Our laboratory customers keep blood, beads and suspensions moving for hours without frothing them.
We want a digital tube rotator for the bench: a motor-driven disc that carries capped tubes round and can be set at different angles.

1. Volume: 3,000 a year.
2. It holds at least 18 filled 15 mL conical tubes (16.9 mm across, 120 mm long with cap, cap 21.5 mm, 21 g). The same disc also takes at least 50 microtubes of 1.5 mL (10.8 mm across, 40 mm long).
3. A 15 mL tube goes in and out by hand with no more than 15 N, and stays put against 3 N along its axis.
4. Speed is set and shown from 10 to 70 rpm, and holds with one half of the disc full and the other empty.
5. The disc can stand at any angle from level to upright. Upright, the liquid tumbles end over end. The angle can be read, and is locked by hand with 2 N m or less, without tools.
6. Timed runs of up to 16 hours, with a sound at the end.
7. Loaded, at every angle, it stays within a 450 mm cube, cord excluded. Loaded mass is 6 kg at most.
8. Loaded, at every angle, it stands on a 10 degree slope.
9. Mains 100 to 240 V through a standard detachable cord (IEC 60320 C13), 40 W at most, in rooms of 5 to 40 °C.
10. Tubes leak: IP21, and surfaces that can be wiped with 70% ethanol.
11. The disc comes off with one hand tool, to be washed and autoclaved at 121 °C.

# The design

**What the tubes ask of the machine**

- Driving torque: with the disc upright and ten neighbouring tubes of twenty in place, their pulls add up to 6.4 tubes. 6.4 × 0.021 kg × 9.81 × 0.11 m = 0.15 N m.
- Hand load: 15 N at most on a tube, far out on the disc.
- Tilt: the loaded housing, about 3.7 kg, has its mass centre an estimated 66 mm from the pivot. 3.7 × 9.81 × 0.066 = 2.4 N m. A tube pressed in up to 175 mm from the pivot line adds 15 × 0.175 = 2.6 N m, so the lock must hold 5 N m.

**Design decisions**

1. **Tubes lie radially, caps outward.** End to end round a ring, 18 tubes need 18 × 120 = 2,160 mm, a circle of 688 mm, which breaks the 450 mm limit. Parallel to the shaft they fit easily, but with the disc upright they only roll. Radial tubes with their tips 46.5 mm from the axis make a circle of 333 mm over the caps and tumble end over end.

2. **Twenty tubes, sixty clips.** Each tube sits in two clips, on rings of 90 and 131 mm radius, which stops it twisting. Inner clips are 28 mm apart and about 24 mm wide when spread. Twenty more clips between the tubes on the outer ring bring the microtube places to 60. The rings are 41 mm apart, enough for a 40 mm microtube.

3. **One spring clip for both tube sizes.** The clip must open from about 9 to 16.9 mm and stay open for days. A 1.5 mm acetal leaf, 19.5 mm long, would be strained by 1.5 × 1.5 × 3.95 / 19.5² = 2.3%, and would creep, more so after the autoclave. Stainless 301 strip of 0.22 mm sees 1.5 × 190,000 × 0.22 × 3.95 / 19.5² = 650 MPa, against about 1,350 MPa at yield. A rest bent up from the foot stops a tube that is pushed too far; I estimate 810 MPa there.

4. **The whole housing tilts.** A fixed control box with a hinged motor head needs a second sealed enclosure and wires that flex at the hinge. Instead, one housing holds everything and swings between two cheeks of a stand. Only the cord moves; it leaves sideways through the far wall, clear of the cheek at every tilt.

5. **The shaft is offset 44 mm from the pivot.** Upright, the disc's centre must be higher than the caps' 167 mm radius. The pivot is 131 mm up, and the offset lifts the centre to 175 mm. With the shaft on the pivot line, the cheeks would have to be 44 mm taller. The price is overhang when the disc is level, so the stand's base and its two feet on that side reach 40 mm further out than on the other. With equal reach, about 11 N at an outer clip on the overhanging side would unload the far feet, and a tube takes up to 12 N. The longer base lifts the limit there to 5.2 × 9.81 × 70 / 97 = 37 N.

6. **Friction locks any angle.** Index holes would give only steps. An M6 bolt on each side follows a 90 degree slot at 50 mm radius, whose ends are the stops. The two clamps need 5 / 0.05 = 100 N of friction, or about 330 N of squeeze each at a coefficient of 0.15. A knob turned with 1 N m gives about 1,000 / (0.2 × 6) = 830 N. Ten marks on the near wall, 10 degrees apart, are read in a notch in the cheek.

7. **A brushless gear motor.** Sixteen hours a night for 250 nights is 4,000 h a year, too much for ordinary brushes. The 24 V motor with a 36:1 gearbox reaches 83 rpm and gives 1.4 N m; its Hall sensors report speed. Its two shaft bearings carry the disc. At its rating it delivers 1.4 × 8.7 = 12 W, so a 25 W supply is enough.

8. **Disc and hub.** The disc is 5052 aluminium, 288 × 2 mm. Pressing a tube with 15 N at 131 mm puts 15 × 110 = 1,650 N mm on it at the hub's edge. If a strip only as wide as the 42 mm flange carried that, it would see 6 × 1,650 / (42 × 2²) = 59 MPa. Four M4 screws hold it to an aluminium hub that stays on the shaft.

9. **Leaks land on a closed end.** The drive plate under the tubes has only the motor's openings, and the motor's face is bedded in sealant. A foam strip seals the plate to the cover's lip. Vents are in the opposite plate, which faces down when the disc is level. One film covers display, lamps and mode key; the mains switch has a gasket, and a collar rises under the control knob.

10. **Controls on a slope.** One knob with a push switch sets speed and time on a four-digit display. A rib in the cover parts the mains switch from the board.

**How each piece is made**

- Stand: DC01 steel, 2.5 mm, laser-cut, bent and powder-coated; captive nuts take the feet.
- Chassis and end plates: DC01, 1.5 mm, laser-cut, the chassis bent. The flat plates are laser-welded on before coating, with earth points masked.
- Cover: flame-retardant ABS, injection-moulded with 2.5 mm general walls and draft; side holes are drilled afterwards.
- Knobs: moulded, the control knob in ABS, the clamp knobs in bakelite over their bolts.
- Clips: 180,000 a year justify a progressive die, which needs rounded bends in hard strip.
- Disc: laser-cut and anodised. Hub: turned, drilled and anodised.
- Film and foam strip: cut with steel-rule dies, so flat with rounded corners.
- Control board: 1.6 mm FR4, routed and drilled, with its parts soldered on.
- Bought: motor, supply, fused inlet, switch, encoder, display, lamps, feet and fasteners.

**Order of assembly**

1. Press the captive nuts into the stand and screw in the feet.
2. Press nuts and earth stud into the chassis, weld on the end plates, coat.
3. Fit supply, inlet, earth and their wiring while the box is open, then the motor, then the foam strip.
4. Fit film, board, switch and knob to the cover.
5. Plug the wiring into the switch and board. Slide the cover on, held 0.8 mm high so that it just clears the foam, press it down and screw it.
6. Push the hub home; tighten its centre screw, then its set screw.
7. Hang the housing in the stand on its pivots and clamps.
8. Rivet the clips to the disc and screw the disc on.

**Check against the brief**

1. Volume: the processes above suit 3,000 a year.
2. Tubes: met; 20 of 15 mL, or 60 of 1.5 mL.
3. Clip force: to be tested. I estimate 10 to 12 N in, 9 to 11 N out, and 3.6 N of hold along the tube.
4. Speed and torque: 70 rpm is met by the motor's 83, and the torque by 1.4 against 0.15 N m. Steady running at 10 rpm is to be tested.
5. Tilt: the range is met, 0 to 90 degrees. With slot and pivot play, upright caps pass about 7 mm over the bench and 2 mm from the stand, provided each tube's tip is on or inside its mark on the disc. Whether the loaded disc's run-out stays within that gap is to be tested. The lock is met by the working above.
6. Timer: four digits are enough for 16 h in minutes. The board's circuit, which must set, hold and show the speed, time the run and sound a buzzer, isn't drawn here and is to be worked out and tested.
7. Size and mass: met. The widest sweep is about 410 mm deep, 335 mm wide and 392 mm high; mass is about 5.2 kg (stand 1.4, housing steel 1.4, motor 0.8, disc and clips 0.5, tubes 0.4, rest 0.7).
8. Slope: to be tested. The worst case is the level disc, which I estimate tips at over 20 degrees: the mass centre is then about 150 mm up and 70 mm inside the nearest feet.
9. Mains: power is met, 25 W / 0.8 = 31 W. So are voltage and cord: the supply takes 100 to 240 V, and the C14 inlet a C13 cord. Warmth at 40 °C is to be tested.
10. IP21 and ethanol: to be tested.
11. Disc removal: met, four screws and one hexagon key. Repeated autoclaving is to be tested; no bleach.

**Open points, and changes still to make**

- With the disc level, about 37 N at an outer clip on its overhanging side, or 27 N on the ends of the caps, unloads the far feet. A tube takes up to 12 N, but a hand that leans there can still tip the machine. Load over the stand, or steady the disc. The buyer must still say what push it has to withstand; more than 27 N needs feet further out.
- With the disc upright, a tube pulled out at the top can tip the machine toward the hand. The mass centre is then about 63 mm inside the feet on the disc's side and the top outer clip 306 mm above the bench, so 5.2 × 9.81 × 63 / 306 = 10.5 N unloads the other feet, and a tube takes 9 to 11 N to come out. The base can't reach further there, because the caps sweep past its end. Hold the disc with the other hand, or set it level first. That is no cure: before release the stand must get ballast over those other feet, which isn't in the model yet. With 0.7 kg there, the limit is 9.81 × (5.2 × 63 + 0.7 × 190) / 306 = 14.8 N; the total, about 5.9 kg, must then be weighed against the 6 kg allowed.
- A microtube slides at an estimated 0.4 to 0.6 N. That holds its weight, but not against a knock. If the buyer needs more, the clip's vee must be narrower, and its stress with a 15 mL tube worked out again.
- There is no brake: with the motor off, a one-sided load turns the disc. To keep it still for loading, the control circuit must hold the motor, or the motor must get a brake; which one is undecided.
- Between the ends of the slots, only the user's hand holds the tilt while both clamps are loose. A housing that drops can pinch fingers between disc and stand. Protection from that is missed: before release a pivot must get a one-way damper that lets the disc sink toward upright only slowly, and the model doesn't have it. Still to be worked out are a damper that slows up to 2.4 N m, and how it is fixed to cheek and housing at the pivot. Drag in both directions would make the stand tip when the disc is raised.
- The cover has a steep shut-off and one sharp inside corner to settle with the toolmaker.

design.py (build123d, millimetres) builds the pieces and their assembly, and ends with product, the parts list, where each made piece names the folder of its shop programs. Its other words: bodies: what moves as one, the first standing still; joins: how the copies of a body hold; joints: a tree, each at 0 in the pose drawn; after: joints that move first; holds_by: the pair that keeps a setting, or hand, or load; stops: copies that meet at the end of a range; followers: pushed along until they touch; springs: their two ends; order: each copy with the way it comes from, and how far; show: about six seconds of the product at work; comes_out: pulls right out; tube: a soft hose that may be pinched shut; pushed: stays until it is moved on; bends: pressed aside as the other moves; yearly: how many are made in a year; spec: the ratings, loads, sizes and flows of such a product; harnesses: wires and cables with their ends, holds and runs, cut to length. Part 1 of 2:

FILE: design.py
"""Digital tube rotator: a disc of 60 spring clips on a drive housing that tilts in a stand."""
from math import atan2, cos, radians, sin, sqrt, tan

from build123d import *


M3_CLEAR, M4_CLEAR = 3.4, 4.5

# Stand, from its underside; x runs toward the side that the level disc overhangs
STAND_X0, STAND_X1, STAND_W, STAND_T, STAND_BEND = -92, 132, 182.6, 2.5, 2  # 40 longer under the overhang
STAND_Z = 23  # underside above the bench
CHEEK_X0, CHEEK_X1, CHEEK_H, CHEEK_R0, CHEEK_R1 = -46, 67.5, 136, 40, 33
EAR_H, EAR_R, EAR_BLEND = 21, 8, 15
EAR_HOLES, EAR_HOLE_D = [(-83.5, 12), (-63.5, 12)], 5
PIVOT_X, PIVOT_H, PIVOT_D = 37, 108, 8
CLAMP_R, CLAMP_D, TILT_RANGE = 50, 6, 90
PIVOT_PLAY, SLOT_PLAY = 0.4, 0.6
NOTCH_R, NOTCH_D = 79, 8  # the tilt is read in this notch
FOOT_X, FOOT_Y = (-75, 115), (-75, 75)
FOOT_D, FOOT_H, FOOT_STUD, FOOT_THREAD, FOOT_NUT_H = 38, 15, 37, 6, 3
WASHER_D, PIVOT_WASHER_T, CLAMP_WASHER_T, SHOULDER_L, PIVOT_THREAD_L = 22, 2, 3, 10, 5
GRIP_R, GRIP_HUB_D, GRIP_NECK, GRIP_H, GRIP_BOLT_IN = 16, 16, 9, 17, 8

# Housing, about the pivot: x toward the cover, y along the pivot, z along the drive shaft
TILT, DISC_TURN = 36, -1.5
SHEET_T, SHEET_BEND = 1.5, 1.5
BODY_W, BACK_X, BODY_Z0, BODY_Z1 = 167, -87, -39, 93  # the end plates lie on the two ends
BODY_MID = (BODY_Z0 + BODY_Z1) / 2
WALL_TOP, WALL_CORNER = {-1: 31.5, 1: 104}, 5  # near wall and far wall
TICKS, TICK_L, TICK_W, TICK_DEEP = range(180 - TILT_RANGE, 181, 10), 5, 0.9, 0.3  # wide enough to stay open under the powder coat
SPACER_T = 5  # leaves 0.3 at each cheek for the coats and for fitting
SIDE_SCREWS = [(WALL_TOP[s] - 5, s, BODY_MID + z) for s in (-1, 1) for z in (-50, 50)]  # x, side, z
CLINCH = {3: (4.2, 6.3, 1.5), 5: (6.4, 8.7, 2), 6: (8.7, 11, 4)}  # thread: hole, body, height
EARTH_X, EARTH_Z, EARTH_D = 85, 35, 4  # beside the inlet, where a nut driver passes the motor
SERRATED_T = 0.5
SUPPLY_Y, SUPPLY_HOLES, SUPPLY_TAP = 3, (-27.5, 27.5), 2  # its terminals lie beside the motor, open to a driver
INLET_X, INLET_Z, INLET_CUT = 66, -8, (27.5, 32)  # IEC 60320 C14 in the far wall, clear of the cheek at every tilt
VENT_X, VENT_Y, VENT, VENT_PITCH, VENT_COUNT = -55, 0, (30, 3), 8, 10
SHAFT_X, SHAFT_D, SHAFT_L, SHAFT_FLAT, SHAFT_TAP = 44, 8, 25, 7, 9
GEARBOX, GEARBOX_L, GEARBOX_OFF, GEARBOX_PCD, GEARBOX_BOSS = 60, 40, 10, 70, 24
MOTOR_D, MOTOR_L = 57, 45

# Cover: a crowned section that runs up a slope and on along the top
COVER_L, COVER_W, WALL = 143, 173, 2.5
CROWN_L, CROWN_H, BEVEL_H, LIP_H = 116, 7, 18, 26
EDGE_R, SKIRT_R, INSIDE_R = 3, 2, 0.8
FRONT_X, TOP_X, SLOPE = 46, 118, 36  # the crown's edges at the near side and on top
CREASE_Y = -COVER_W / 2 + (TOP_X - FRONT_X) / tan(radians(SLOPE))
DRAFT_OUT, DRAFT_IN, SKIRT_PLAY = 1, 0.6, 0.4
COVER_FACE, SINK_D = COVER_W / 2 - 0.05, 5.9  # at the side screws
LIP_LAP, GASKET_W, GASKET_T = 7, 6, 2  # over the end plates; the gasket is squeezed by a third

# Panel, on its sunk floor: x to the right, y up the slope
FLOOR_Y0, FLOOR_Y1, SCOOP_LOW, SCOOP_HIGH = 25, 116, 27, 45
OVERLAY, OVERLAY_Y, OVERLAY_R, OVERLAY_T, RECESS = (94, 88), 70.5, 3, 0.18, 0.5
WINDOW_AT, WINDOW = (-10.5, 84), (43, 16)
LAMPS_AT, LAMP_D, LAMP_HOLE, LAMP_SEAT = [(-31.5, 64.5), (-31.5, 54)], 3, 4, 4
KEY_AT = (6, 61.5)
KEY_D, KEY_H, KEY_HOLE = 9, 9.5, 14  # the film spans the hole and flexes onto the domed cap
ROCKER_AT, ROCKER, ROCKER_CUT, ROCKER_WALL = (-21.5, 39), (21, 15), (19.4, 13), 1.8
ROCKER_BODY, ROCKER_SEAL_T, ROCKER_Z = (19, 12.7), 0.5, OVERLAY_T + 0.4  # its bezel squeezes its gasket onto the film
ROCKER_PIVOT, ROCKER_THROW, POLES = 1, 10, (-3.1, 3.1)  # it tips each way; each pole has a spring, a plunger and a blade
STEM_D, STEM_L, STEM_SEAT, PLUNGER_D, PLUNGER_L, HORN_GAP, HORN_H = 3.8, 7.5, 0.5, 2.4, 2.7, 5.5, 3.2
BLADE, BLADE_TILT, FULCRUM_DEEP, FULCRUM_R, CHAMBER_Z = (12, 3.5, 0.5), 8, 10, 0.4, -11  # the fulcrum lies so far under the pivot
PLUNGER_OUT = (FULCRUM_DEEP * cos(radians(BLADE_TILT)) - FULCRUM_R - BLADE[2] - PLUNGER_D / 2) / cos(radians(ROCKER_THROW + BLADE_TILT))
ROCKER_SPRING = (0.3, 2.3, PLUNGER_OUT - PLUNGER_L - STEM_SEAT)  # wire, outside, fitted length
BARRIER_Y, BARRIER = 48.3, (28, 1.5, 12)  # between the mains switch and the board
DIAL_AT, DIAL_SOCKET, DIAL_BOSS, DIAL_HOLE = (24.5, 38.5), 7, 1.2, 7.8
COLLAR_D, COLLAR_H, COLLAR_HOLE = 11, 4, 12  # under the knob, it turns drips away from the shaft
DIAL_D0, DIAL_D1, DIAL_GAP, DIAL_SIDE, DIAL_DOME, DIAL_WALL, DIAL_FLUTES = 24, 22, 1.5, 13.5, 4.2, 1.8, 30
ENCODER_H, ENCODER_SHAFT, ENCODER_D, ENCODER_FLAT = 6.5, 20, 6, 4.5
JOURNAL_R, DETENTS, STAR_R, STAR_Z0, STAR_Z1 = 2.5, 20, 2.8, 2.4, 5.8  # a star wheel on the encoder's shaft, notched down to its journal
STAR_FLANK = atan2(STAR_R * cos(radians(180 / DETENTS)) - JOURNAL_R, STAR_R * sin(radians(180 / DETENTS)))
BALL_D, BALL_Z, DETENT_SPRING = 1.5, 4, (0.25, 1.5, 3)  # the spring's wire, outside and fitted length
BALL_Y, BALL_SEAT = JOURNAL_R + BALL_D / 2 / cos(STAR_FLANK), sqrt(BALL_D ** 2 - (DETENT_SPRING[1] - 2 * DETENT_SPRING[0]) ** 2) / 2
DOME_D, DOME_T, DOME_RISE, PIP_R, PIP_Z, PUSH = 8.4, 0.09, 0.3, 0.75, 1.8, 0.5  # a pip on the shaft snaps the dome through onto the floor of a well
DOME_TOP = PIP_Z + 0.04  # drawn free; its preload holds the shaft up against its shoulder
BUSH_D, RIB_R, RIB_CRUSH = 7, 0.6, 0.15
BOARD_Z, BOARD_T, BOARD_R = -9.6, 1.6, 2
BOARD_OUTLINE = [(-47, 50), (2, 50), (2, 21), (47, 21), (47, 109), (-47, 109)]  # cut away round the mains switch
BOSSES, BOSS_D, BOSS_PILOT = [(-42, 58), (-42, 104), (42, 104), (41, 27), (19, 68)], 6.4, 2.3
LCD_AT, LCD_LIFT = (WINDOW_AT[0], WINDOW_AT[1] - 1.25), 3.2
LCD_PAD, LCD_PAD_PITCH = (4, 20), 41  # under both ends of the glass
PIN_HOLE, LUG_HOLE = 1, 2.6
LCD_PINS = [(2.54 * (i - 5.5), -13.27) for i in range(12)]
ENCODER_PINS, ENCODER_LUGS = [(-2.5, -7.5), (0, -7.5), (2.5, -7.5), (-2.5, 7), (2.5, 7)], [(-5.6, 0), (5.6, 0)]
KEY_PINS = [(x, y) for y in (2.25, -2.25) for x in (-3.25, 3.25)]
LAMP_PINS = [(-1.27, 0), (1.27, 0)]

# Disc and what it carries
DISC_Z, DISC_D, DISC_T, DISC_BORE = 125, 288, 2, 18
HUB_D, HUB_FLANGE, HUB_NECK, HUB_L, HUB_SPIGOT, HUB_PCD = 42, 8, 24, 24, 1.5, 30
SPIGOT_D, HUB_WELL, HUB_WELL_Z = DISC_BORE - 0.4, 15, 22
HUB_BORE_L = BODY_Z1 + SHAFT_L - (DISC_Z - DISC_T - HUB_L)  # the shaft's end seats on the floor of the bore
HUB_EDGE, HUB_SET = 0.4, Pos(0, 0, 9) * Rot(0, 0, 45) * Rot(0, 90, 0)
SPARE_PCD, SPARE_D = 35, 3
TUBES, RING_IN, RING_OUT = 20, 90, 131
RIVET_PITCH, RIVET_D, RIVET_HOLE, RIVET_TAIL = 7.5, 2.4, 2.5, 6.7  # long mandrels, for a 6 x 28 nosepiece that springs each leaf aside by 0.7
TUBE_D, TUBE_L, TUBE_CONE, CAP_D, CAP_H = 16.9, 120, 22, 21.5, 11  # standard 15 mL conical tube
NECK_D, NECK_L, SAMPLE_H = 18.8, 7, 95  # the cap's thread, and the level of 14 mL
TUBE_TIP, TUBE_H = 46.5, 18  # from the shaft, and above the disc
TIP_MARK = (0.2, 6)  # with its tip on or inside this mark, a tube clears the bench at full tilt
CLIP_T, CLIP_W, CLIP_BEND, CLIP_TIP, CLIP_TIP_R = 0.22, 15, 1, 4.5, 4.3
CLIP_LEAN, CLIP_VEE, CLIP_FLARE = 17, 42, 82  # the leaf from upright with a tube in, and its two bends
CLIP_SPREAD = 13.5  # degrees that a 15 mL tube spreads each leaf; the free vee is 9 across, and grips 1.5 mL tubes of 10.5 to 11
REST_W, REST_RUN, REST_BEND, REST_R = 4.5, 0.5, 1.5, TUBE_D / 2 + 0.1  # a cradle that stops the tube before the leaves are overstrained

LOW, HIGH = (Align.CENTER, Align.CENTER, Align.MIN), (Align.CENTER, Align.CENTER, Align.MAX)
HEAD = Pos(PIVOT_X, 0, STAND_Z + PIVOT_H) * Rot(0, -TILT, 0)
MOTOR_AT = Pos(SHAFT_X, 0) * Rot(0, 0, -SLOPE)  # square to the board, with its body offset away from the mains switch
PANEL = Plane((FRONT_X, -COVER_W / 2, BODY_MID), x_dir=(0, 0, -1), z_dir=(cos(radians(SLOPE)), -sin(radians(SLOPE)), 0)).offset(1 - RECESS)


def side(s, x=0, z=0, y=BODY_W / 2):
    """A plane that looks out of the near (-1) or far (1) side of the housing."""
    return Plane((x, s * y, z), x_dir=(1, 0, 0), z_dir=(0, s, 0))


def channel(width, heights, t, bend):
    """Section of a U bent from sheet, its back on y = 0."""
    w, (left, right) = width / 2, heights
    with BuildSketch() as section:
        Polygon((-w, 0), (w, 0), (w, right), (w - t, right), (w - t, t), (t - w, t), (t - w, left), (-w, left), align=None)
        fillet(section.vertices().group_by(Axis.Y)[0], bend + t)
        fillet([v for v in section.vertices() if abs(v.Y - t) < 1e-6], bend)
    return section.sketch


# ---- Stand

def cheek_outline():
    corners = [(STAND_X0, EAR_H, EAR_R), (CHEEK_X0, EAR_H, EAR_BLEND), (CHEEK_X0, CHEEK_H, CHEEK_R0),
               (CHEEK_X1, CHEEK_H, CHEEK_R1), (CHEEK_X1, EAR_H, EAR_BLEND), (STAND_X1, EAR_H, EAR_R)]
    with BuildSketch() as cheek:
        Polygon((STAND_X1, 0), (STAND_X0, 0), *[c[:2] for c in corners], align=None)
        for x, y, r in corners:
            fillet(cheek.vertices().sort_by_distance((x, y, 0))[0], r)
        with Locations(*EAR_HOLES):
            Circle(EAR_HOLE_D / 2, mode=Mode.SUBTRACT)
        with Locations((PIVOT_X - NOTCH_R, PIVOT_H)):
            Circle(NOTCH_D / 2, mode=Mode.SUBTRACT)
        with Locations((PIVOT_X, PIVOT_H)):
            Circle((PIVOT_D + PIVOT_PLAY) / 2, mode=Mode.SUBTRACT)
            SlotArc(Edge.make_circle(CLAMP_R, start_angle=180, end_angle=180 + TILT_RANGE), CLAMP_D + SLOT_PLAY, mode=Mode.SUBTRACT)
    return cheek.sketch


def make_stand():
    with BuildPart() as stand:
        with BuildSketch(Plane.YZ.offset((STAND_X0 + STAND_X1) / 2)):
            add(channel(STAND_W, (CHEEK_H, CHEEK_H), STAND_T, STAND_BEND))
        extrude(amount=(STAND_X1 - STAND_X0) / 2, both=True)
        with BuildSketch(Plane.XZ):
            add(cheek_outline())
        extrude(amount=STAND_W, both=True, mode=Mode.INTERSECT)
        with Locations(*[(x, y) for x in FOOT_X for y in FOOT_Y]):
            Cylinder(CLINCH[FOOT_THREAD][0] / 2, STAND_T, align=LOW, mode=Mode.SUBTRACT)
    return stand.part


def make_clamp_knob():
    with BuildPart() as knob:
        with BuildSketch(Plane.XY.offset(GRIP_NECK)) as lobes:
            Circle(GRIP_R)
            with PolarLocations(GRIP_R + 13, 3, 60):
                Circle(GRIP_R + 2.5, mode=Mode.SUBTRACT)
            fillet(lobes.vertices(), 3)
        extrude(amount=GRIP_H - GRIP_NECK, taper=2)
        with Locations((0, 0, GRIP_H - 50)):
            Sphere(50, mode=Mode.INTERSECT)
        Cone(GRIP_HUB_D / 2, GRIP_HUB_D / 2 + 0.4, GRIP_NECK, align=LOW)
        with Locations((0, 0, GRIP_BOLT_IN)):
            add(make_clamp_bolt(), mode=Mode.SUBTRACT)
    return knob.part


# ---- Housing

def make_chassis():
    with BuildPart() as chassis:
        with BuildSketch(Plane((BACK_X, 0, BODY_MID), x_dir=(0, 1, 0), z_dir=(0, 0, -1))):
            add(channel(BODY_W, (WALL_TOP[-1] - BACK_X, WALL_TOP[1] - BACK_X), SHEET_T, SHEET_BEND))
        extrude(amount=BODY_Z1 - BODY_MID, both=True)
        fillet(chassis.edges().filter_by(Axis.Y).group_by(Axis.X)[-1], WALL_CORNER)
        with BuildSketch(side(1, INLET_X, INLET_Z)):
            RectangleRounded(*INLET_CUT[::-1], SHEET_T)
        extrude(amount=-SHEET_T, mode=Mode.SUBTRACT)
        for x, s, z, d in wall_holes():
            with Locations(side(s, x, z)):
                Cylinder(d / 2, SHEET_T, align=HIGH, mode=Mode.SUBTRACT)
        with Locations(*[Pos(BACK_X, SUPPLY_Y + y, BODY_MID) * Rot(0, 90, 0) for y in SUPPLY_HOLES]):
            Cylinder(M3_CLEAR / 2, SHEET_T, align=LOW, mode=Mode.SUBTRACT)
        with BuildSketch(side(-1)):  # tilt scale
            with Locations(*[Rot(0, 0, a) * Pos(NOTCH_R, 0) for a in TICKS]):
                Rectangle(TICK_L, TICK_W)
        extrude(amount=-TICK_DEEP, mode=Mode.SUBTRACT)
    return chassis.part


def wall_holes():
    """x, side, z and diameter of the holes for the captive nuts and the earth stud."""
    return ([(0, s, 0, CLINCH[5][0]) for s in (-1, 1)] + [(-CLAMP_R, s, 0, CLINCH[6][0]) for s in (-1, 1)]
            + [(*at, CLINCH[3][0]) for at in SIDE_SCREWS] + [(EARTH_X, 1, EARTH_Z, EARTH_D)])


def lip_line(depth, half=BODY_W / 2):
    """The rim of the cover's end wall from the near side to the far side, moved into the cover by depth."""
    x = TOP_X - LIP_H + depth
    return [(x - (CREASE_Y + half) * tan(radians(SLOPE)), -half), (x, CREASE_Y), (x, half)]


def end_outline():
    """An end plate covers the whole section of the chassis, and reaches under the cover's lip."""
    with BuildSketch() as face:
        Polygon((BACK_X, -BODY_W / 2), *lip_line(LIP_LAP), (BACK_X, BODY_W / 2), align=None)
        fillet(face.vertices().group_by(Axis.X)[0], SHEET_BEND + SHEET_T)
    return face.sketch


def drive_outline():
    with BuildSketch() as face:
        add(end_outline())
        with Locations(MOTOR_AT):
            Circle(GEARBOX_BOSS / 2 + 0.3, mode=Mode.SUBTRACT)
            with Locations((0, GEARBOX_OFF)), PolarLocations(GEARBOX_PCD / 2, 4, 45):
                Circle(M4_CLEAR / 2, mode=Mode.SUBTRACT)
    return face.sketch


def vent_outline():
    with BuildSketch() as face:
        add(end_outline())
        with Locations((VENT_X, VENT_Y)), GridLocations(1, VENT_PITCH, 1, VENT_COUNT):
            SlotOverall(*VENT, mode=Mode.SUBTRACT)
    return face.sketch


def make_drive_plate():
    with BuildPart() as plate:
        extrude(drive_outline(), SHEET_T)
    return plate.part


def make_vent_plate():
    with BuildPart() as plate:
        extrude(vent_outline(), SHEET_T)
    return plate.part


GASKET_OUTLINE = [p for s in (1, -1) for p in lip_line((LIP_LAP + s * GASKET_W) / 2, BODY_W / 2 + SKIRT_PLAY)[::s]]


def make_lip_gasket():
    """Seals the drive plate to the cover's lip from skirt to skirt, so that spills run off outside."""
    with BuildPart() as gasket:
        with BuildSketch() as strip:
            Polygon(*GASKET_OUTLINE, align=None)
            fillet(strip.vertices(), 0.5)
        extrude(amount=GASKET_T)
    return gasket.part


def cover_body(inside=False, below=0):
    """The cover's outer shape, or the room in it; both are drawn down by below past the rim."""
    wall = WALL + 0.1 if inside else 0
    end, lean = COVER_L / 2, tan(radians(DRAFT_OUT))
    with BuildSketch() as crown:  # x along the housing, y up from the crown's edges
        with BuildLine():
            foot = LIP_H + below + wall
            half = [(CROWN_L / 2, 0), (end - (LIP_H - BEVEL_H) * lean, -BEVEL_H), (end + (foot - LIP_H) * lean, -foot)]
            Polyline(*half, *[(-x, y) for x, y in half[::-1]])
            ThreePointArc((-CROWN_L / 2, 0), (0, CROWN_H), (CROWN_L / 2, 0))
        make_face()
        if inside:
            offset(amount=-wall, kind=Kind.INTERSECTION)
        fillet([v for v in crown.vertices() if v.Y > 1 - LIP_H], 1.5 if inside else EDGE_R)
    over = 3
    rise = lambda y: FRONT_X + (min(y, CREASE_Y) + COVER_W / 2) * tan(radians(SLOPE))
    width, draft = (BODY_W / 2 + SKIRT_PLAY, DRAFT_IN) if inside else (COVER_W / 2, DRAFT_OUT)
    with BuildPart() as body:
        for y in (-COVER_W / 2 - over, CREASE_Y + inside, COVER_W / 2 + over):
            with BuildSketch(Plane((rise(y) - 0.4 * (inside and y < 0), y, BODY_MID), x_dir=(0, 0, 1), z_dir=(0, 1, 0))):
                add(crown.sketch)
        loft(ruled=True)
        with BuildSketch():  # the two skirts, drafted from their rims
            Polygon(*[(x, s * (width - (x - rim + LIP_H) * tan(radians(draft))))
                      for s, rim, xs in ((-1, FRONT_X, (-200, 200)), (1, TOP_X, (200, -200))) for x in xs], align=None)
        extrude(amount=2 * COVER_L, both=True, mode=Mode.INTERSECT)
        for i in (0, -1) if inside else (0,):  # the far edge outside is the mould's parting, and stays sharp
            fillet(body.faces().sort_by(Axis.Y)[i].edges().sort_by(Axis.X)[1:], INSIDE_R if inside else SKIRT_R)
        with BuildSketch(Plane(PANEL.origin, x_dir=PANEL.y_dir, z_dir=PANEL.x_dir)):  # the sunk panel, with a scoop below and above
            y0, y1 = FLOOR_Y0 - wall * tan(radians(SCOOP_LOW / 2)), FLOOR_Y1 + wall * tan(radians(SCOOP_HIGH / 2))
            z, h = -WALL if inside else RECESS, 10
            Polygon((y0, z), (y1, z), (y1 + h / tan(radians(SCOOP_HIGH)), z + h), (y0 - h / tan(radians(SCOOP_LOW)), z + h), align=None)
        extrude(amount=COVER_L, both=True, mode=Mode.SUBTRACT)
        if not inside:
            with BuildSketch(PANEL), Locations((0, OVERLAY_Y)):  # the overlay's recess
                RectangleRounded(OVERLAY[0] + 0.6, OVERLAY[1] + 0.6, OVERLAY_R + 0.3)
            extrude(amount=RECESS, mode=Mode.SUBTRACT)
            with Locations(PANEL), Locations(DIAL_AT):
                Cone(COLLAR_D / 2, COLLAR_D / 2 - 0.2, COLLAR_H, align=LOW)
    return body.part


def boss():
    high = -BOARD_Z - WALL
    with BuildPart() as post:
        Cone(BOSS_D / 2 - 0.15, BOSS_D / 2, high, align=LOW)
        with Locations((0, 0, high)):
            Cylinder(BOSS_D / 2 + INSIDE_R + 0.2, 1, align=LOW)
        fillet(post.edges().group_by(Axis.Z)[2].sort_by(SortBy.RADIUS)[0], INSIDE_R)
    return post.part


def cover_moulding():
    outer, room = cover_body(), cover_body(inside=True, below=5)
    with BuildPart() as cover:
        add(outer)
        add(room, mode=Mode.SUBTRACT)
        with BuildSketch(PANEL):
            with Locations(WINDOW_AT):
                Rectangle(*WINDOW)
            with Locations(ROCKER_AT):
                Rectangle(*ROCKER_CUT)
            with Locations(*LAMPS_AT):
                Circle(LAMP_HOLE / 2)
            with Locations(KEY_AT):
                Circle(KEY_HOLE / 2)
        extrude(amount=-WALL, mode=Mode.SUBTRACT)
        with Locations(PANEL.offset(-WALL)), Locations(DIAL_AT):
            Cone(DIAL_HOLE / 2 + 0.3, DIAL_HOLE / 2, WALL + COLLAR_H, align=LOW, mode=Mode.SUBTRACT)
        with BuildSketch(PANEL.offset(-WALL)), Locations((ROCKER_AT[0], BARRIER_Y)):
            Rectangle(*BARRIER[:2])
        extrude(amount=-BARRIER[2], taper=1)
        with BuildSketch(PANEL.offset(-WALL)), Locations(ROCKER_AT):  # thinner for the switch's snaps
            RectangleRounded(ROCKER_CUT[0] + 5, ROCKER_CUT[1] + 2, 1)
        extrude(amount=WALL - ROCKER_WALL, mode=Mode.SUBTRACT)
        with Locations(PANEL.offset(BOARD_Z)), Locations(*BOSSES):
            add(boss())
            Cylinder(BOSS_PILOT / 2, -BOARD_Z - WALL + 0.4, align=LOW, mode=Mode.SUBTRACT)
    return cover.part


def make_cover():
    moulding = cover_moulding()
    with BuildPart() as cover:
        add(moulding)
        with Locations(*[side(s, x, z, COVER_FACE) for x, s, z in SIDE_SCREWS]):
            CounterSinkHole(M3_CLEAR / 2, SINK_D / 2, WALL + 0.5, 90)
    return cover.part


def make_overlay():
    """Clear film, printed on its back, that runs unbroken over the display, the lamps and the mode key."""
    with BuildPart() as overlay:
        with BuildSketch():
            with Locations((0, OVERLAY_Y)):
                RectangleRounded(*OVERLAY, OVERLAY_R)
            with Locations(ROCKER_AT):
                RectangleRounded(*ROCKER_CUT, 0.5, mode=Mode.SUBTRACT)
            with Locations(DIAL_AT):
                Circle(COLLAR_HOLE / 2, mode=Mode.SUBTRACT)
        extrude(amount=OVERLAY_T)
    return overlay.part


DIAL_SEAT = BOARD_Z + ENCODER_H + ENCODER_SHAFT - DIAL_GAP  # the shaft's end, above the knob's rim


def dial_body(wall=0):
    with BuildPart() as body:
        with BuildSketch(Plane.XZ):
            with BuildLine():
                r, top = DIAL_D1 / 2 - wall, DIAL_SIDE + DIAL_DOME - wall
                Polyline((0, top), (0, 0), (DIAL_D0 / 2 - wall, 0), (r, DIAL_SIDE - wall / 2))
                TangentArc((0, top), (r, DIAL_SIDE - wall / 2), tangent=(1, 0))
            make_face()
        revolve(axis=Axis.Z)
    return body.part


def make_control_knob():
    with BuildSketch(Plane.XY.offset(DIAL_SEAT - DIAL_SOCKET)) as socket:  # for the 6 mm flatted shaft
        Circle(ENCODER_D / 2)
        with Locations((0, ENCODER_FLAT)):
            Rectangle(ENCODER_D, ENCODER_D, mode=Mode.SUBTRACT)
    with BuildPart() as knob:
        add(dial_body())
        add(dial_body(DIAL_WALL), mode=Mode.SUBTRACT)
        with PolarLocations(DIAL_D0 / 2 + 0.3, DIAL_FLUTES), Locations(Rot(0, -4.5, 0)):
            Cylinder(0.8, 2 * DIAL_SIDE + 4, mode=Mode.SUBTRACT)
        extrude(offset(socket.sketch, DIAL_BOSS, mode=Mode.PRIVATE), DIAL_SOCKET + 0.8, taper=-0.7)
        fillet([e for e in knob.edges(Select.NEW) if e.bounding_box().min.Z > DIAL_SIDE], 0.5)
        extrude(offset(socket.sketch, 0.15, mode=Mode.PRIVATE), DIAL_SOCKET, taper=0.5, mode=Mode.SUBTRACT)
        on_flat = [(x, ENCODER_FLAT - ENCODER_D / 2 + RIB_R - RIB_CRUSH) for x in (-1.5, 1.5)]
        with Locations(*on_flat, *PolarLocations(ENCODER_D / 2 + RIB_R - RIB_CRUSH, 2, 210, 240)), Locations((0, 0, DIAL_SEAT)):  # crush ribs
            Cone(RIB_R - 0.05, RIB_R, DIAL_SOCKET - 1.5, align=HIGH)
    return knob.part


def make_control_board():
    with BuildPart() as board:
        with BuildSketch() as outline:
            Polygon(*BOARD_OUTLINE, align=None)
            fillet(outline.vertices(), BOARD_R)
            for places, pins, d in ((BOSSES, [(0, 0)], 3.2), ([DIAL_AT], ENCODER_LUGS, LUG_HOLE), ([DIAL_AT], ENCODER_PINS, PIN_HOLE),
                                    ([LCD_AT], LCD_PINS, PIN_HOLE), ([KEY_AT], KEY_PINS, PIN_HOLE), (LAMPS_AT, LAMP_PINS, PIN_HOLE)):
                with Locations(*places), Locations(*pins):
                    Circle(d / 2, mode=Mode.SUBTRACT)
        extrude(amount=BOARD_T)
    return board.part


# ---- Disc

def make_hub():
    with BuildPart() as hub:
        Cylinder(HUB_NECK / 2, HUB_L, align=LOW)
        with Locations((0, 0, HUB_L)):
            Cylinder(HUB_D / 2, HUB_FLANGE, align=HIGH)
            Cylinder(SPIGOT_D / 2, HUB_SPIGOT, align=LOW)
        chamfer([e for e in hub.edges().filter_by(GeomType.CIRCLE) if e.radius > HUB_D / 2 - 1] + [hub.edges().sort_by(Axis.Z)[i] for i in (0, -1)], HUB_EDGE)
        with Locations(Rot(180, 0, 0)):
            CounterSinkHole(SHAFT_D / 2, SHAFT_D / 2 + HUB_EDGE, HUB_BORE_L, 90)
        with Locations((0, 0, HUB_L + HUB_SPIGOT)):
            CounterBoreHole(M4_CLEAR / 2, HUB_WELL / 2, HUB_L + HUB_SPIGOT - HUB_WELL_Z)
        with Locations((0, 0, HUB_L)), PolarLocations(HUB_PCD / 2, 4):
            Cylinder(2, HUB_FLANGE, align=HIGH, mode=Mode.SUBTRACT)
        with Locations(HUB_SET):  # set screw
            Cylinder(2.5, HUB_NECK, align=LOW, mode=Mode.SUBTRACT)
    return hub.part


def ring(radius, between=False):
    """Places of a ring of clips, in line with the tubes or between them."""
    return [Rot(0, 0, 360 / TUBES * (i + between / 2)) * Pos(radius, 0, 0) for i in range(TUBES)]


CLIP_PLACES = [place * Rot(0, 0, 180) for place in ring(RING_IN)] + ring(RING_OUT) + ring(RING_OUT, True)  # the rests face each other
RIVET_PLACES = [place * Pos(s * RIVET_PITCH / 2, 0, 0) for place in CLIP_PLACES for s in (-1, 1)]


def disc_outline():
    with BuildSketch() as face:
        Circle(DISC_D / 2)
        Circle(DISC_BORE / 2, mode=Mode.SUBTRACT)
        with PolarLocations(HUB_PCD / 2, 4):
            Circle(M4_CLEAR / 2, mode=Mode.SUBTRACT)
        with PolarLocations(SPARE_PCD / 2, 4, 45):
            Circle(SPARE_D / 2, mode=Mode.SUBTRACT)
        with Locations(*RIVET_PLACES):
            Circle(RIVET_HOLE / 2, mode=Mode.SUBTRACT)
    return face.sketch


def make_disc():
    with BuildPart() as disc:
        extrude(disc_outline(), DISC_T)
        with BuildSketch(Plane.XY.offset(DISC_T)), Locations(*ring(TUBE_TIP)):
            Rectangle(*TIP_MARK)
        extrude(amount=-TICK_DEEP, mode=Mode.SUBTRACT)
    return disc.part


def clip_steps(closed):
    """Half a clip from the middle of its foot: each flat and the bend after it. The vee lies on the tube."""
    r, reach, lean = CLIP_BEND + CLIP_T / 2, (TUBE_D + CLIP_T) / 2 - 0.03, radians(CLIP_LEAN)
    rise, heel = TUBE_H - CLIP_T / 2 - reach * sin(lean), r * tan(radians(90 - CLIP_LEAN) / 2)
    flank, rolled = (reach - r) * tan(radians(CLIP_VEE / 2)), heel + r * radians(closed) / 2
    return [(reach * cos(lean) - rise * tan(lean) - rolled, 90 - CLIP_LEAN + closed), (rise / cos(lean) - rolled + flank, CLIP_VEE), (flank, -CLIP_FLARE), (CLIP_TIP, 0)]


def strip_section(steps, radius):
    with BuildSketch() as section:
        with BuildLine():
            at, way = Vector(0, CLIP_T / 2), Vector(1, 0)
            for flat, bend in steps:
                run = Line(at, at + way * flat)
                if bend:
                    run = JernArc(run @ 1, way, radius + CLIP_T / 2, bend)
                at, way = run @ 1, run % 1
        trace(line_width=CLIP_T)
    return section.sketch


def clip(closed):
    leaf, rest = strip_section(clip_steps(closed), CLIP_BEND), strip_section([(CLIP_W / 2 + REST_RUN, 90), (TUBE_H - REST_R, 0)], REST_BEND)
    with BuildPart() as part:
        with BuildSketch(Plane.YZ):
            add(leaf)
        extrude(amount=CLIP_W / 2, both=True)
        tip = part.faces().sort_by(Axis.Z)[-1]
        fillet(tip.edges().sort_by(SortBy.LENGTH)[:2], CLIP_TIP_R)
        mirror(about=Plane.XZ)
        with BuildSketch(Plane.XZ.rotated((0, 0, 180))):
            add(rest)
        extrude(amount=REST_W / 2, both=True)
        with BuildSketch(Plane.YZ.offset(-CLIP_W / 2 - REST_RUN)), Locations((0, TUBE_H)):
            Circle(REST_R)
        extrude(amount=-CLIP_W, mode=Mode.SUBTRACT)
        with GridLocations(RIVET_PITCH, 1, 2, 1):
            Cylinder(RIVET_HOLE / 2, CLIP_T, align=LOW, mode=Mode.SUBTRACT)
    return part.part


def make_clip():
    return clip(CLIP_SPREAD)


def make_loaded_clip():
    """The same clip as it sits, spread by a tube."""
    return clip(0)  # the leaves bow and hold the tube about 1 higher; here they turn at the heel


# ---- Bought parts

def turned(*profile):
    with BuildPart() as part:
        with BuildSketch(Plane.XZ):
            Polygon(*profile, align=None)
        revolve(axis=Axis.Z)
    return part.part


def washer(bore, d, t):
    return turned((bore / 2, 0), (d / 2, 0), (d / 2, t), (bore / 2, t))


def cross(size):
    with BuildPart() as recess:
        with BuildSketch():
            Rectangle(size, size / 5)
            Rectangle(size / 5, size)
        extrude(amount=-size / 2)
        Cone(size / 6, size / 2, size / 2, align=HIGH, mode=Mode.INTERSECT)
    return recess.part


def pan_screw(d, length, head, high, shoulder=None):
    with BuildPart() as screw:
        Cylinder(head / 2, high, align=LOW)
        fillet(screw.edges().sort_by(Axis.Z)[-1], high * 0.55)
        Cylinder(d / 2, length, align=HIGH)
        if shoulder:
            Cylinder(shoulder[0] / 2, shoulder[1], align=HIGH)
        with Locations((0, 0, high)):
            add(cross(head * 0.52), mode=Mode.SUBTRACT)
    return screw.part


def socket_screw(d, length, key, head=0):
    with BuildPart() as screw:
        Cylinder(d / 2, length, align=HIGH)
        if head:
            Cylinder(head / 2, d, align=LOW)
            chamfer(screw.edges().sort_by(Axis.Z)[-1], 0.35)
        with BuildSketch(Plane.XY.offset(d if head else 0)):
            RegularPolygon(key / 2, 6, major_radius=False)
        extrude(amount=-0.55 * d, mode=Mode.SUBTRACT)
    return screw.part


def hexagon(flats, high, bore=0):
    with BuildPart() as part:
        with BuildSketch():
            RegularPolygon(flats / 2, 6, major_radius=False)
        extrude(amount=high)
        if bore:
            Hole(bore / 2)
    return part.part


def clinch_nut(d):
    hole, body, high = CLINCH[d]
    return turned((d / 2, -0.9), (hole / 2, -0.9), (hole / 2, 0), (body / 2, 0), (body / 2, high), (d / 2, high))


def hexagon_bolt(d, length, flats, high):
    with BuildPart() as bolt:
        add(hexagon(flats, high))
        Cylinder(d / 2, length, align=HIGH)
    return bolt.part


def make_clamp_bolt():
    return hexagon_bolt(CLAMP_D, 25, 10, 4)


def make_cover_screw():
    with BuildPart() as screw:
        add(turned((0, 0), (2.75, 0), (1.5, -1.25), (1.5, -6), (0, -6)))
        add(cross(3.2), mode=Mode.SUBTRACT)
    return screw.part


def make_foot():
    r = FOOT_D / 2
    return turned((0, 0), (r - 3, 0), (r - 1.5, 1), (r - 1, 5), (r, 5.5), (r, FOOT_H - 1), (r - 1, FOOT_H), (6, FOOT_H), (6, FOOT_H - 5), (0, FOOT_H - 5))


def make_foot_stud():
    r = FOOT_THREAD / 2
    return turned((0, FOOT_H - 5), (6, FOOT_H - 5), (6, FOOT_H), (r, FOOT_H), (r, FOOT_STUD - 0.6), (r - 0.6, FOOT_STUD), (0, FOOT_STUD))


def make_rivet():
    r, back = RIVET_D / 2, -DISC_T - CLIP_T
    end = back - RIVET_TAIL
    return turned((0, 0.4), (0.7, 0.4), (0.7, 1), (1.7, 0.8), (2.5, 0.35), (2.5, 0), (r, 0), (r, back), (1.75, back), (1.3, back - 2),
                  (1.3, end + 3.4), (1.75, end + 2.4), (1.75, end + 1.2), (1, end + 0.2), (0, end))


TUBE_FLOOR = [(TUBE_D / 2 - 1, TUBE_CONE), (1.6, 2), (0, 1.2)]


def make_tube():
    r, top = TUBE_D / 2, TUBE_L - 1
    return turned((0, 0), (1.5, 0.3), (2.6, 1.8), (r, TUBE_CONE), (r, top - NECK_L), (NECK_D / 2, top - NECK_L), (NECK_D / 2, top), (r - 1, top), *TUBE_FLOOR)


def make_sample():
    return turned((0, SAMPLE_H), (TUBE_D / 2 - 1, SAMPLE_H), *TUBE_FLOOR)


def make_cap():
    r, rim = CAP_D / 2, TUBE_L - CAP_H
    with BuildPart() as cap:
        add(turned((NECK_D / 2, rim), (r, rim), (r, TUBE_L - 0.7), (r - 0.7, TUBE_L), (r - 2, TUBE_L), (r - 2.3, TUBE_L - 0.25),
                   (1.5, TUBE_L - 0.25), (0, TUBE_L - 0.5), (0, TUBE_L - 1), (NECK_D / 2, TUBE_L - 1)))
        with Locations((0, 0, rim + 1)), PolarLocations(r, 24):
            Box(0.5, 1, CAP_H, align=LOW, mode=Mode.SUBTRACT)
    return cap.part


def make_gear_motor():
    """Its face lies on z = 0, and its shaft on the z axis."""
    with BuildPart() as motor:
        with BuildSketch(), Locations((0, GEARBOX_OFF)):
            RectangleRounded(GEARBOX, GEARBOX, 4)
        extrude(amount=-GEARBOX_L)
        Cylinder(GEARBOX_BOSS / 2, 3, align=LOW)
        with Locations((0, GEARBOX_OFF)):
            Cylinder(MOTOR_D / 2, GEARBOX_L + MOTOR_L, align=HIGH)
            with PolarLocations(GEARBOX_PCD / 2, 4, 45):
                Cylinder(2, 12, align=HIGH, mode=Mode.SUBTRACT)
        Cylinder(SHAFT_D / 2 + 0.03, 50, mode=Mode.SUBTRACT)
    return motor.part


def make_motor_shaft():
    with BuildPart() as shaft:
        with Locations((0, 0, SHAFT_L)):
            Cylinder(SHAFT_D / 2 - 0.01, SHAFT_L + 24.9, align=HIGH)
            chamfer(shaft.edges().sort_by(Axis.Z)[-1], 0.7)
            Hole(2, SHAFT_TAP)
        with Locations((SHAFT_FLAT, 0, SHAFT_L)):
            Box(SHAFT_D, SHAFT_D, 20, align=HIGH, mode=Mode.SUBTRACT)
    return shaft.part


TERMINALS = {name: (37, -18.7 + 7.62 * k, 16) for k, name in enumerate(("L", "N", "PE", "V-", "V+"))}


def make_power_supply():
    with BuildPart() as supply:
        Box(78, 51, 1.5, align=LOW)
        with Locations((-7, 0, 0)):
            Box(64, 51, 28, align=LOW)
        with Locations((-7, 0, 28)), GridLocations(8, 8, 6, 4):
            Cylinder(2.5, 2, mode=Mode.SUBTRACT)
        with Locations((31, TERMINALS["PE"][1], 0)):
            Box(12, 40, 21, align=LOW)
        with Locations(*[(31, y, 21) for _, y, _ in TERMINALS.values()]):
            Cylinder(2.7, 4, mode=Mode.SUBTRACT)
        with Locations(*[(x, 0) for x in SUPPLY_HOLES]):
            Cylinder(1.5, SUPPLY_TAP + 0.5, align=LOW, mode=Mode.SUBTRACT)
    return supply.part


INLET_TABS = {"L": (-7, 3), "N": (7, 3), "PE": (0, 7)}
ROCKER_TABS = {"1": (0, -3.9, -20), "2": (7, -3.9, -20), "3": (0, 3.9, -20), "4": (7, 3.9, -20)}


def barbs(width, cut, t):
    """Snaps at both ends of a unit that sits in a cut-out."""
    with BuildPart() as pair:
        with BuildSketch(Plane.XZ):
            Polygon((0, -t - 0.05), (cut / 2 + 0.5, -t - 0.05), (cut / 2 - 0.3, -t - 6), (0, -t - 6), align=None)
            mirror(about=Plane.YZ)
        extrude(amount=width / 2, both=True)
    return pair.part


def make_mains_inlet():
    with BuildPart() as inlet:
        with BuildSketch():
            RectangleRounded(31, 36, 2)
        extrude(amount=3)
        with BuildSketch():
            RectangleRounded(INLET_CUT[0] - 0.4, INLET_CUT[1] - 0.4, 2.3)
        extrude(amount=-24)
        add(barbs(8, INLET_CUT[0], SHEET_T))
        with BuildSketch(Plane.XY.offset(3)), Locations((0, 5)):
            Polygon((-12.3, -8.3), (12.3, -8.3), (12.3, 3.3), (7.3, 8.3), (-7.3, 8.3), (-12.3, 3.3), align=None)
        extrude(amount=-16.5, mode=Mode.SUBTRACT)
        with Locations(*[(x, y, -14) for x, y in INLET_TABS.values()]):
            Box(2, 4, 14, align=LOW)
            Box(0.8, 6.3, 18, align=HIGH)
        with Locations(INLET_TABS["PE"]):  # earth makes first
            Box(2, 4, 3, align=LOW)
        with BuildSketch(Plane.XY.offset(3)), Locations((0, -10.2)):  # fuse drawer
            Rectangle(24, 8)
            Rectangle(23, 7, mode=Mode.SUBTRACT)
        extrude(amount=-1.5, mode=Mode.SUBTRACT)
    return inlet.part


def pole_terminals():
    """On a chamber's floor: the blade's fulcrum, and a fork round its end, with the fixed contact above and the off stop below."""
    high, reach, face = ROCKER_PIVOT - FULCRUM_DEEP - CHAMBER_Z, BLADE[0] / 2, FULCRUM_R + BLADE[2]
    with BuildPart() as pole:
        with BuildSketch(Plane.XZ):
            with Locations((0, high / 2)):
                Rectangle(2 * FULCRUM_R, high)
            with Locations((reach, high + 0.5)):
                Rectangle(2.8, 2 * high + 1)
            with Locations((0, high)):
                Circle(FULCRUM_R)
                closed = [Vector(x, face).rotate(Axis.Z, BLADE_TILT) for x in (reach + 0.7, reach - 2)]
                opened = [Vector(x, FULCRUM_R).rotate(Axis.Z, -BLADE_TILT) for x in (reach - 2, reach + 0.5)]
                Polygon(*opened, *closed, align=None, mode=Mode.SUBTRACT)
        extrude(amount=BLADE[1] / 2, both=True)
    return pole.part


def make_switch_housing():
    with BuildPart() as housing:
        with BuildSketch():
            RectangleRounded(*ROCKER, 1)
        extrude(amount=2)
        Box(*ROCKER_BODY, 12.5, align=HIGH)
        Box(ROCKER_BODY[0], 0.8, 20, align=HIGH)  # rib between the poles
        add(barbs(6, ROCKER_CUT[0], ROCKER_WALL + ROCKER_Z))
        with Locations((0, 0, -4.6)):
            Box(16.9, 11.3, 7, align=LOW, mode=Mode.SUBTRACT)
        with Locations(*[(0, y, CHAMBER_Z) for y in POLES]):
            Box(16.9, 5.1, 7, align=LOW, mode=Mode.SUBTRACT)
            add(pole_terminals())  # the inner ends of the brass tabs, one solid with the housing
        with Locations(Pos(0, 0, ROCKER_PIVOT) * Rot(90, 0, 0)):
            Cylinder(0.65, 12.2, mode=Mode.SUBTRACT)
        with Locations(*ROCKER_TABS.values()):
            Box(0.8, 4.8, 7.5, align=LOW)
    return housing.part


def make_switch_gasket():
    with BuildPart() as gasket:
        with BuildSketch():
            RectangleRounded(*ROCKER, 1)
            Rectangle(*ROCKER_BODY, mode=Mode.SUBTRACT)
        extrude(amount=ROCKER_SEAL_T)
    return gasket.part


def make_switch_rocker():
    with BuildPart() as rocker:
        with BuildSketch(Plane.XZ):
            Circle(8.3)
            Polygon((0, 1.3), (-8.3, 2.8), (-8.3, -2), (8.3, -2), (8.3, 2.8), align=None, mode=Mode.INTERSECT)
        extrude(amount=5.5, both=True)
        Cylinder(0.6, 12.1, rotation=(90, 0, 0))
        with Locations(*[(0, y, -STEM_L) for y in POLES]):
            Cylinder(STEM_D / 2, STEM_L, align=LOW)
            Cylinder(PLUNGER_D / 2 + 0.05, STEM_L - STEM_SEAT, align=LOW, mode=Mode.SUBTRACT)
    return rocker.part


def make_rocker_plunger():
    with BuildPart() as plunger:
        Cylinder(PLUNGER_D / 2, PLUNGER_L, align=LOW)
        Sphere(PLUNGER_D / 2, arc_size2=0, align=HIGH)
    return plunger.part


def make_contact_blade():
    """It see-saws on its saddle as the plunger passes the fulcrum; by its horns the rocker forces a stuck contact open."""
    with BuildPart() as blade:
        with BuildSketch(Plane.XZ):
            with Locations((0, FULCRUM_R)):
                Rectangle(BLADE[0], BLADE[2], align=LOW[1:])
                Rectangle(2, 0.7)
                with GridLocations(HORN_GAP + BLADE[2], 1, 2, 1):
                    Rectangle(BLADE[2], HORN_H, align=LOW[1:])
            Circle(FULCRUM_R, mode=Mode.SUBTRACT)
        extrude(amount=BLADE[1] / 2, both=True)
    return blade.part


def coil(wire, d, length):
    return washer(d - 2 * wire, d, length)


def legs(places, size, top):
    """Leads from the height top down through the board, whose upper face is z = 0."""
    with BuildPart() as leads, Locations(*[(x, y, top) for x, y in places]):
        Box(*size, top + 3, align=HIGH)
    return leads.part


def make_encoder():
    with BuildPart() as body:
        Box(12, 15.4, ENCODER_H, align=LOW)
        Cylinder(BUSH_D / 2, ENCODER_H + 7, align=LOW)
        rim, floor = DOME_TOP - DOME_T - DOME_RISE, PIP_Z - DOME_T - PUSH
        for r, z0, z1 in ((JOURNAL_R + 0.02, STAR_Z1, ENCODER_H + 7), (STAR_R + 0.1, STAR_Z0, STAR_Z1), (DOME_D / 2 + 0.1, rim, STAR_Z0), (DOME_D / 2 - 0.2, floor, rim)):
            with Locations((0, 0, z0)):
                Cylinder(r, z1 - z0, align=LOW, mode=Mode.SUBTRACT)
        with Locations(Pos(0, 0, BALL_Z) * Rot(-90, 0, 0)):
            Cylinder(BALL_D / 2 + 0.03, BALL_Y + BALL_SEAT + DETENT_SPRING[2], align=LOW, mode=Mode.SUBTRACT)
        add(legs(ENCODER_PINS, (0.8, 0.4), 1))
        add(legs(ENCODER_LUGS, (0.6, 2.1), 1))
    return body.part


def make_encoder_shaft():
    top = ENCODER_H + ENCODER_SHAFT
    with BuildPart() as shaft:
        add(turned((0, PIP_Z), (PIP_R, PIP_Z), (PIP_R, STAR_Z1), (JOURNAL_R, STAR_Z1), (JOURNAL_R, 14), (ENCODER_D / 2, 14), (ENCODER_D / 2, top), (0, top)))
        with BuildSketch(Plane.XY.offset(STAR_Z0)):
            Polygon(*[Vector(0, STAR_R if i % 2 else JOURNAL_R).rotate(Axis.Z, 180 / DETENTS * i) for i in range(2 * DETENTS)], align=None)
        extrude(amount=STAR_Z1 - STAR_Z0)
        with Locations((0, ENCODER_FLAT, top)):
            Box(ENCODER_D, ENCODER_D, 10, align=HIGH, mode=Mode.SUBTRACT)
    return shaft.part


def make_encoder_dome():
    with BuildPart() as dome:
        with BuildSketch(Plane.XZ):
            with BuildLine():
                upper = TangentArc((0, 0), (DOME_D / 2, -DOME_RISE), tangent=(1, 0))
                lower = TangentArc((0, -DOME_T), (DOME_D / 2, -DOME_T - DOME_RISE), tangent=(1, 0))
                Line(upper @ 0, lower @ 0)
                Line(upper @ 1, lower @ 1)
            make_face()
        revolve(axis=Axis.Z)
    return dome.part


def make_key_switch():
    with BuildPart() as body:
        Box(6.8, 6, 3.5, align=LOW)
        with Locations((0, 0, 2.2)):
            Cylinder(1.8, 2, align=LOW, mode=Mode.SUBTRACT)
        add(legs(KEY_PINS, (0.3, 0.7), 1))
    return body.part


def make_key_button():
    r = KEY_D / 2
    return turned((0, 2.5), (1.75, 2.5), (1.75, 5), (r, 5), (r, KEY_H - 0.6), (1.5, KEY_H), (0, KEY_H))


def make_display():
    with BuildPart() as glass:
        with Locations((0, 0, LCD_LIFT)):
            Box(45, 24, 2.8, align=LOW)
        with Locations(*[(x, y + 0.85, LCD_LIFT) for x, y in LCD_PINS]):
            Box(0.6, 2, 1.3, align=LOW)
        add(legs(LCD_PINS, (0.6, 0.3), LCD_LIFT))
    return glass.part


def make_digits():
    with BuildPart() as digits:
        with BuildSketch(Plane.XY.offset(LCD_LIFT + 2.8)):
            with Locations((-18.5, 5)):  # set flag
                Rectangle(3.5, 6)
            with Locations((2.5, 1.25)), GridLocations(9, 1, 4, 1):
                with GridLocations(1, 5.6, 1, 3):
                    Rectangle(4.2, 1.3)
                with GridLocations(5.8, 6.3, 2, 2):
                    Rectangle(1.3, 5.8)
        extrude(amount=0.05)
    return digits.part

def make_lamp():
    with BuildPart() as lamp:
        with Locations((0, 0, LAMP_SEAT)):
            Cylinder(LAMP_D / 2, 5.3, align=LOW)
            fillet(lamp.edges().sort_by(Axis.Z)[-1], 1.4)
            Cylinder(1.9, 1, align=LOW)
        add(legs(LAMP_PINS, (0.5, 0.5), LAMP_SEAT))
    return lamp.part


def make_tie_mount():
    with BuildPart() as mount:
        Box(19, 19, 1.2, align=LOW)
        Box(9, 6, 4.5, align=LOW)
        with Locations((0, 0, 1.2)):
            Box(4.5, 6, 1.8, align=LOW, mode=Mode.SUBTRACT)
    return mount.part


# ---- Places

SIDES = (-1, 1)
FEET = [Pos(x, y, 0) for x in FOOT_X for y in FOOT_Y]
DRIVE = HEAD * MOTOR_AT * Pos(0, 0, BODY_Z1)
DISC = HEAD * Pos(SHAFT_X, 0, DISC_Z) * Rot(0, 0, DISC_TURN)
HUB = DISC * Pos(0, 0, -DISC_T - HUB_L)
HUB_SCREWS = [DISC * Rot(0, 0, 90 * i) * Pos(HUB_PCD / 2, 0, 0) for i in range(4)]
TUBE_PLACES = [DISC * place * Pos(0, 0, TUBE_H) * Rot(0, 90, 0) for place in ring(TUBE_TIP)]
FACE = HEAD * PANEL.location
BOARD = FACE * Pos(0, 0, BOARD_Z)
MAINS_SWITCH = FACE * Pos(*ROCKER_AT, ROCKER_Z)
TOGGLE = MAINS_SWITCH * Pos(0, 0, ROCKER_PIVOT) * Rot(0, ROCKER_THROW, 0)
FULCRUM = MAINS_SWITCH * Pos(0, 0, ROCKER_PIVOT - FULCRUM_DEEP) * Rot(0, -BLADE_TILT, 0)
PLUNGERS = [TOGGLE * Pos(0, y, -PLUNGER_OUT) for y in POLES]
BALL = BOARD * Pos(*DIAL_AT) * Pos(0, BALL_Y, BALL_Z) * Rot(-90, 0, 0)
SUPPLY = HEAD * Plane((BACK_X + SHEET_T, SUPPLY_Y, BODY_MID), x_dir=(0, -1, 0), z_dir=(1, 0, 0)).location
INLET = HEAD * side(1, INLET_X, INLET_Z).location * Rot(0, 0, -90)
FLIP = Rot(180, 0, 0)
SUPPLY_SCREWS = [SUPPLY * Pos(x, 0, -SHEET_T) * FLIP for x in SUPPLY_HOLES]
MOTOR_SCREWS = [DRIVE * Pos(0, GEARBOX_OFF, SHEET_T) * place for place in PolarLocations(GEARBOX_PCD / 2, 4, 45)]


def outside(s, x=0, z=0, y=BODY_W / 2):
    return HEAD * side(s, x, z, y).location


def inside(s, x=0, z=0):
    return outside(s, x, z, BODY_W / 2 - SHEET_T) * FLIP


GRIPS = [outside(s, -CLAMP_R, 0, STAND_W / 2 + CLAMP_WASHER_T) * Rot(0, 0, 20) for s in SIDES]
EARTH = inside(1, EARTH_X, EARTH_Z)
TIES = [inside(1, -20, 55), inside(-1, -10, 55), HEAD * Pos(-15, -35, BODY_Z0), SUPPLY * Pos(0, -45, 0)]

if __name__ == "__main__":
    foot, foot_stud, foot_nut = make_foot(), make_foot_stud(), hexagon(10, FOOT_NUT_H, FOOT_THREAD)
    pivot_nut, clamp_nut, cover_nut = clinch_nut(5), clinch_nut(6), clinch_nut(3)
    pivot_screw = pan_screw(5, SHOULDER_L + PIVOT_THREAD_L, 12, 4, (PIVOT_D, SHOULDER_L))
    pivot_washer, pivot_spacer = (washer(PIVOT_D + 0.2, WASHER_D, t) for t in (PIVOT_WASHER_T, SPACER_T))
    clamp_washer, clamp_spacer = (washer(CLAMP_D + 0.4, WASHER_D, t) for t in (CLAMP_WASHER_T, SPACER_T))
    clamp_knob, clamp_bolt, cover_screw = make_clamp_knob(), make_clamp_bolt(), make_cover_screw()
    motor_screw, supply_screw, board_screw = pan_screw(4, 10, 8, 3.1), pan_screw(3, 4, 5.6, 2.4), pan_screw(2.9, 8, 5.5, 2.4)
    disc_screw, flat_washer, lock_washer, supply_washer = socket_screw(4, 10, 3, 7), washer(4.3, 9, 0.8), washer(4.1, 7.6, 0.9), washer(3.2, 6, SERRATED_T)
    motor_washer, lamp_spacer, display_pad = washer(4.3, 8, SERRATED_T), washer(3.2, 4.5, LAMP_SEAT), Box(*LCD_PAD, LCD_LIFT, align=LOW)
    rocker_spring, rocker_plunger, contact_blade = coil(*ROCKER_SPRING), make_rocker_plunger(), make_contact_blade()
    free_clip, loaded_clip, rivet = make_clip(), make_loaded_clip(), make_rivet()
    tube, sample, cap, lamp, tie_mount = make_tube(), make_sample(), make_cap(), make_lamp(), make_tie_mount()
    assembly = Compound(children=[
        Pos(0, 0, STAND_Z) * make_stand(),  # Stand
        *[at * foot for at in FEET],  # Foot
        *[at * foot_stud for at in FEET],  # Foot stud
        *[at * Pos(0, 0, STAND_Z - CLINCH[FOOT_THREAD][2] - FOOT_NUT_H) * foot_nut for at in FEET],  # Foot nut
        *[at * Pos(0, 0, STAND_Z) * FLIP * clamp_nut for at in FEET],  # Stand nut
        HEAD * make_chassis(),  # Chassis
        HEAD * Pos(0, 0, BODY_Z1) * make_drive_plate(),  # Drive plate
        HEAD * Pos(0, 0, BODY_Z0 - SHEET_T) * make_vent_plate(),  # Vent plate
        HEAD * Pos(0, 0, BODY_Z1 + SHEET_T) * make_lip_gasket(),  # Lip gasket
        *[inside(s) * pivot_nut for s in SIDES],  # Pivot nut
        *[inside(s, -CLAMP_R) * clamp_nut for s in SIDES],  # Clamp nut
        *[inside(s, x, z) * cover_nut for x, s, z in SIDE_SCREWS],  # Cover nut
        *[outside(s) * pivot_spacer for s in SIDES],  # Pivot spacer
        *[outside(s, y=STAND_W / 2) * pivot_washer for s in SIDES],  # Pivot washer
        *[outside(s, y=BODY_W / 2 + SHOULDER_L) * pivot_screw for s in SIDES],  # Pivot screw
        *[outside(s, -CLAMP_R) * clamp_spacer for s in SIDES],  # Clamp spacer
        *[outside(s, -CLAMP_R, 0, STAND_W / 2) * clamp_washer for s in SIDES],  # Clamp washer
        *[at * clamp_knob for at in GRIPS],  # Clamp knob
        *[at * Pos(0, 0, GRIP_BOLT_IN) * clamp_bolt for at in GRIPS],  # Clamp bolt
        EARTH * Pos(0, 0, -SHEET_T) * Cylinder(EARTH_D / 2, 12, align=LOW),  # Earth stud
        EARTH * Pos(0, 0, 0.8) * lock_washer,  # Earth washer
        EARTH * Pos(0, 0, 1.7) * hexagon(7, 3.2, EARTH_D),  # Earth nut
        *[at * tie_mount for at in TIES],  # Tie mount
        SUPPLY * make_power_supply(),  # Power supply
        *[at * supply_washer for at in SUPPLY_SCREWS],  # Supply washer
        *[at * Pos(0, 0, SERRATED_T) * supply_screw for at in SUPPLY_SCREWS],  # Supply screw
        INLET * make_mains_inlet(),  # Mains inlet
        DRIVE * make_gear_motor(),  # Gear motor
        DRIVE * Rot(0, 0, SLOPE + DISC_TURN + 45) * make_motor_shaft(),  # Motor shaft
        *[at * motor_washer for at in MOTOR_SCREWS],  # Motor washer
        *[at * Pos(0, 0, SERRATED_T) * motor_screw for at in MOTOR_SCREWS],  # Motor screw
        HEAD * make_cover(),  # Cover
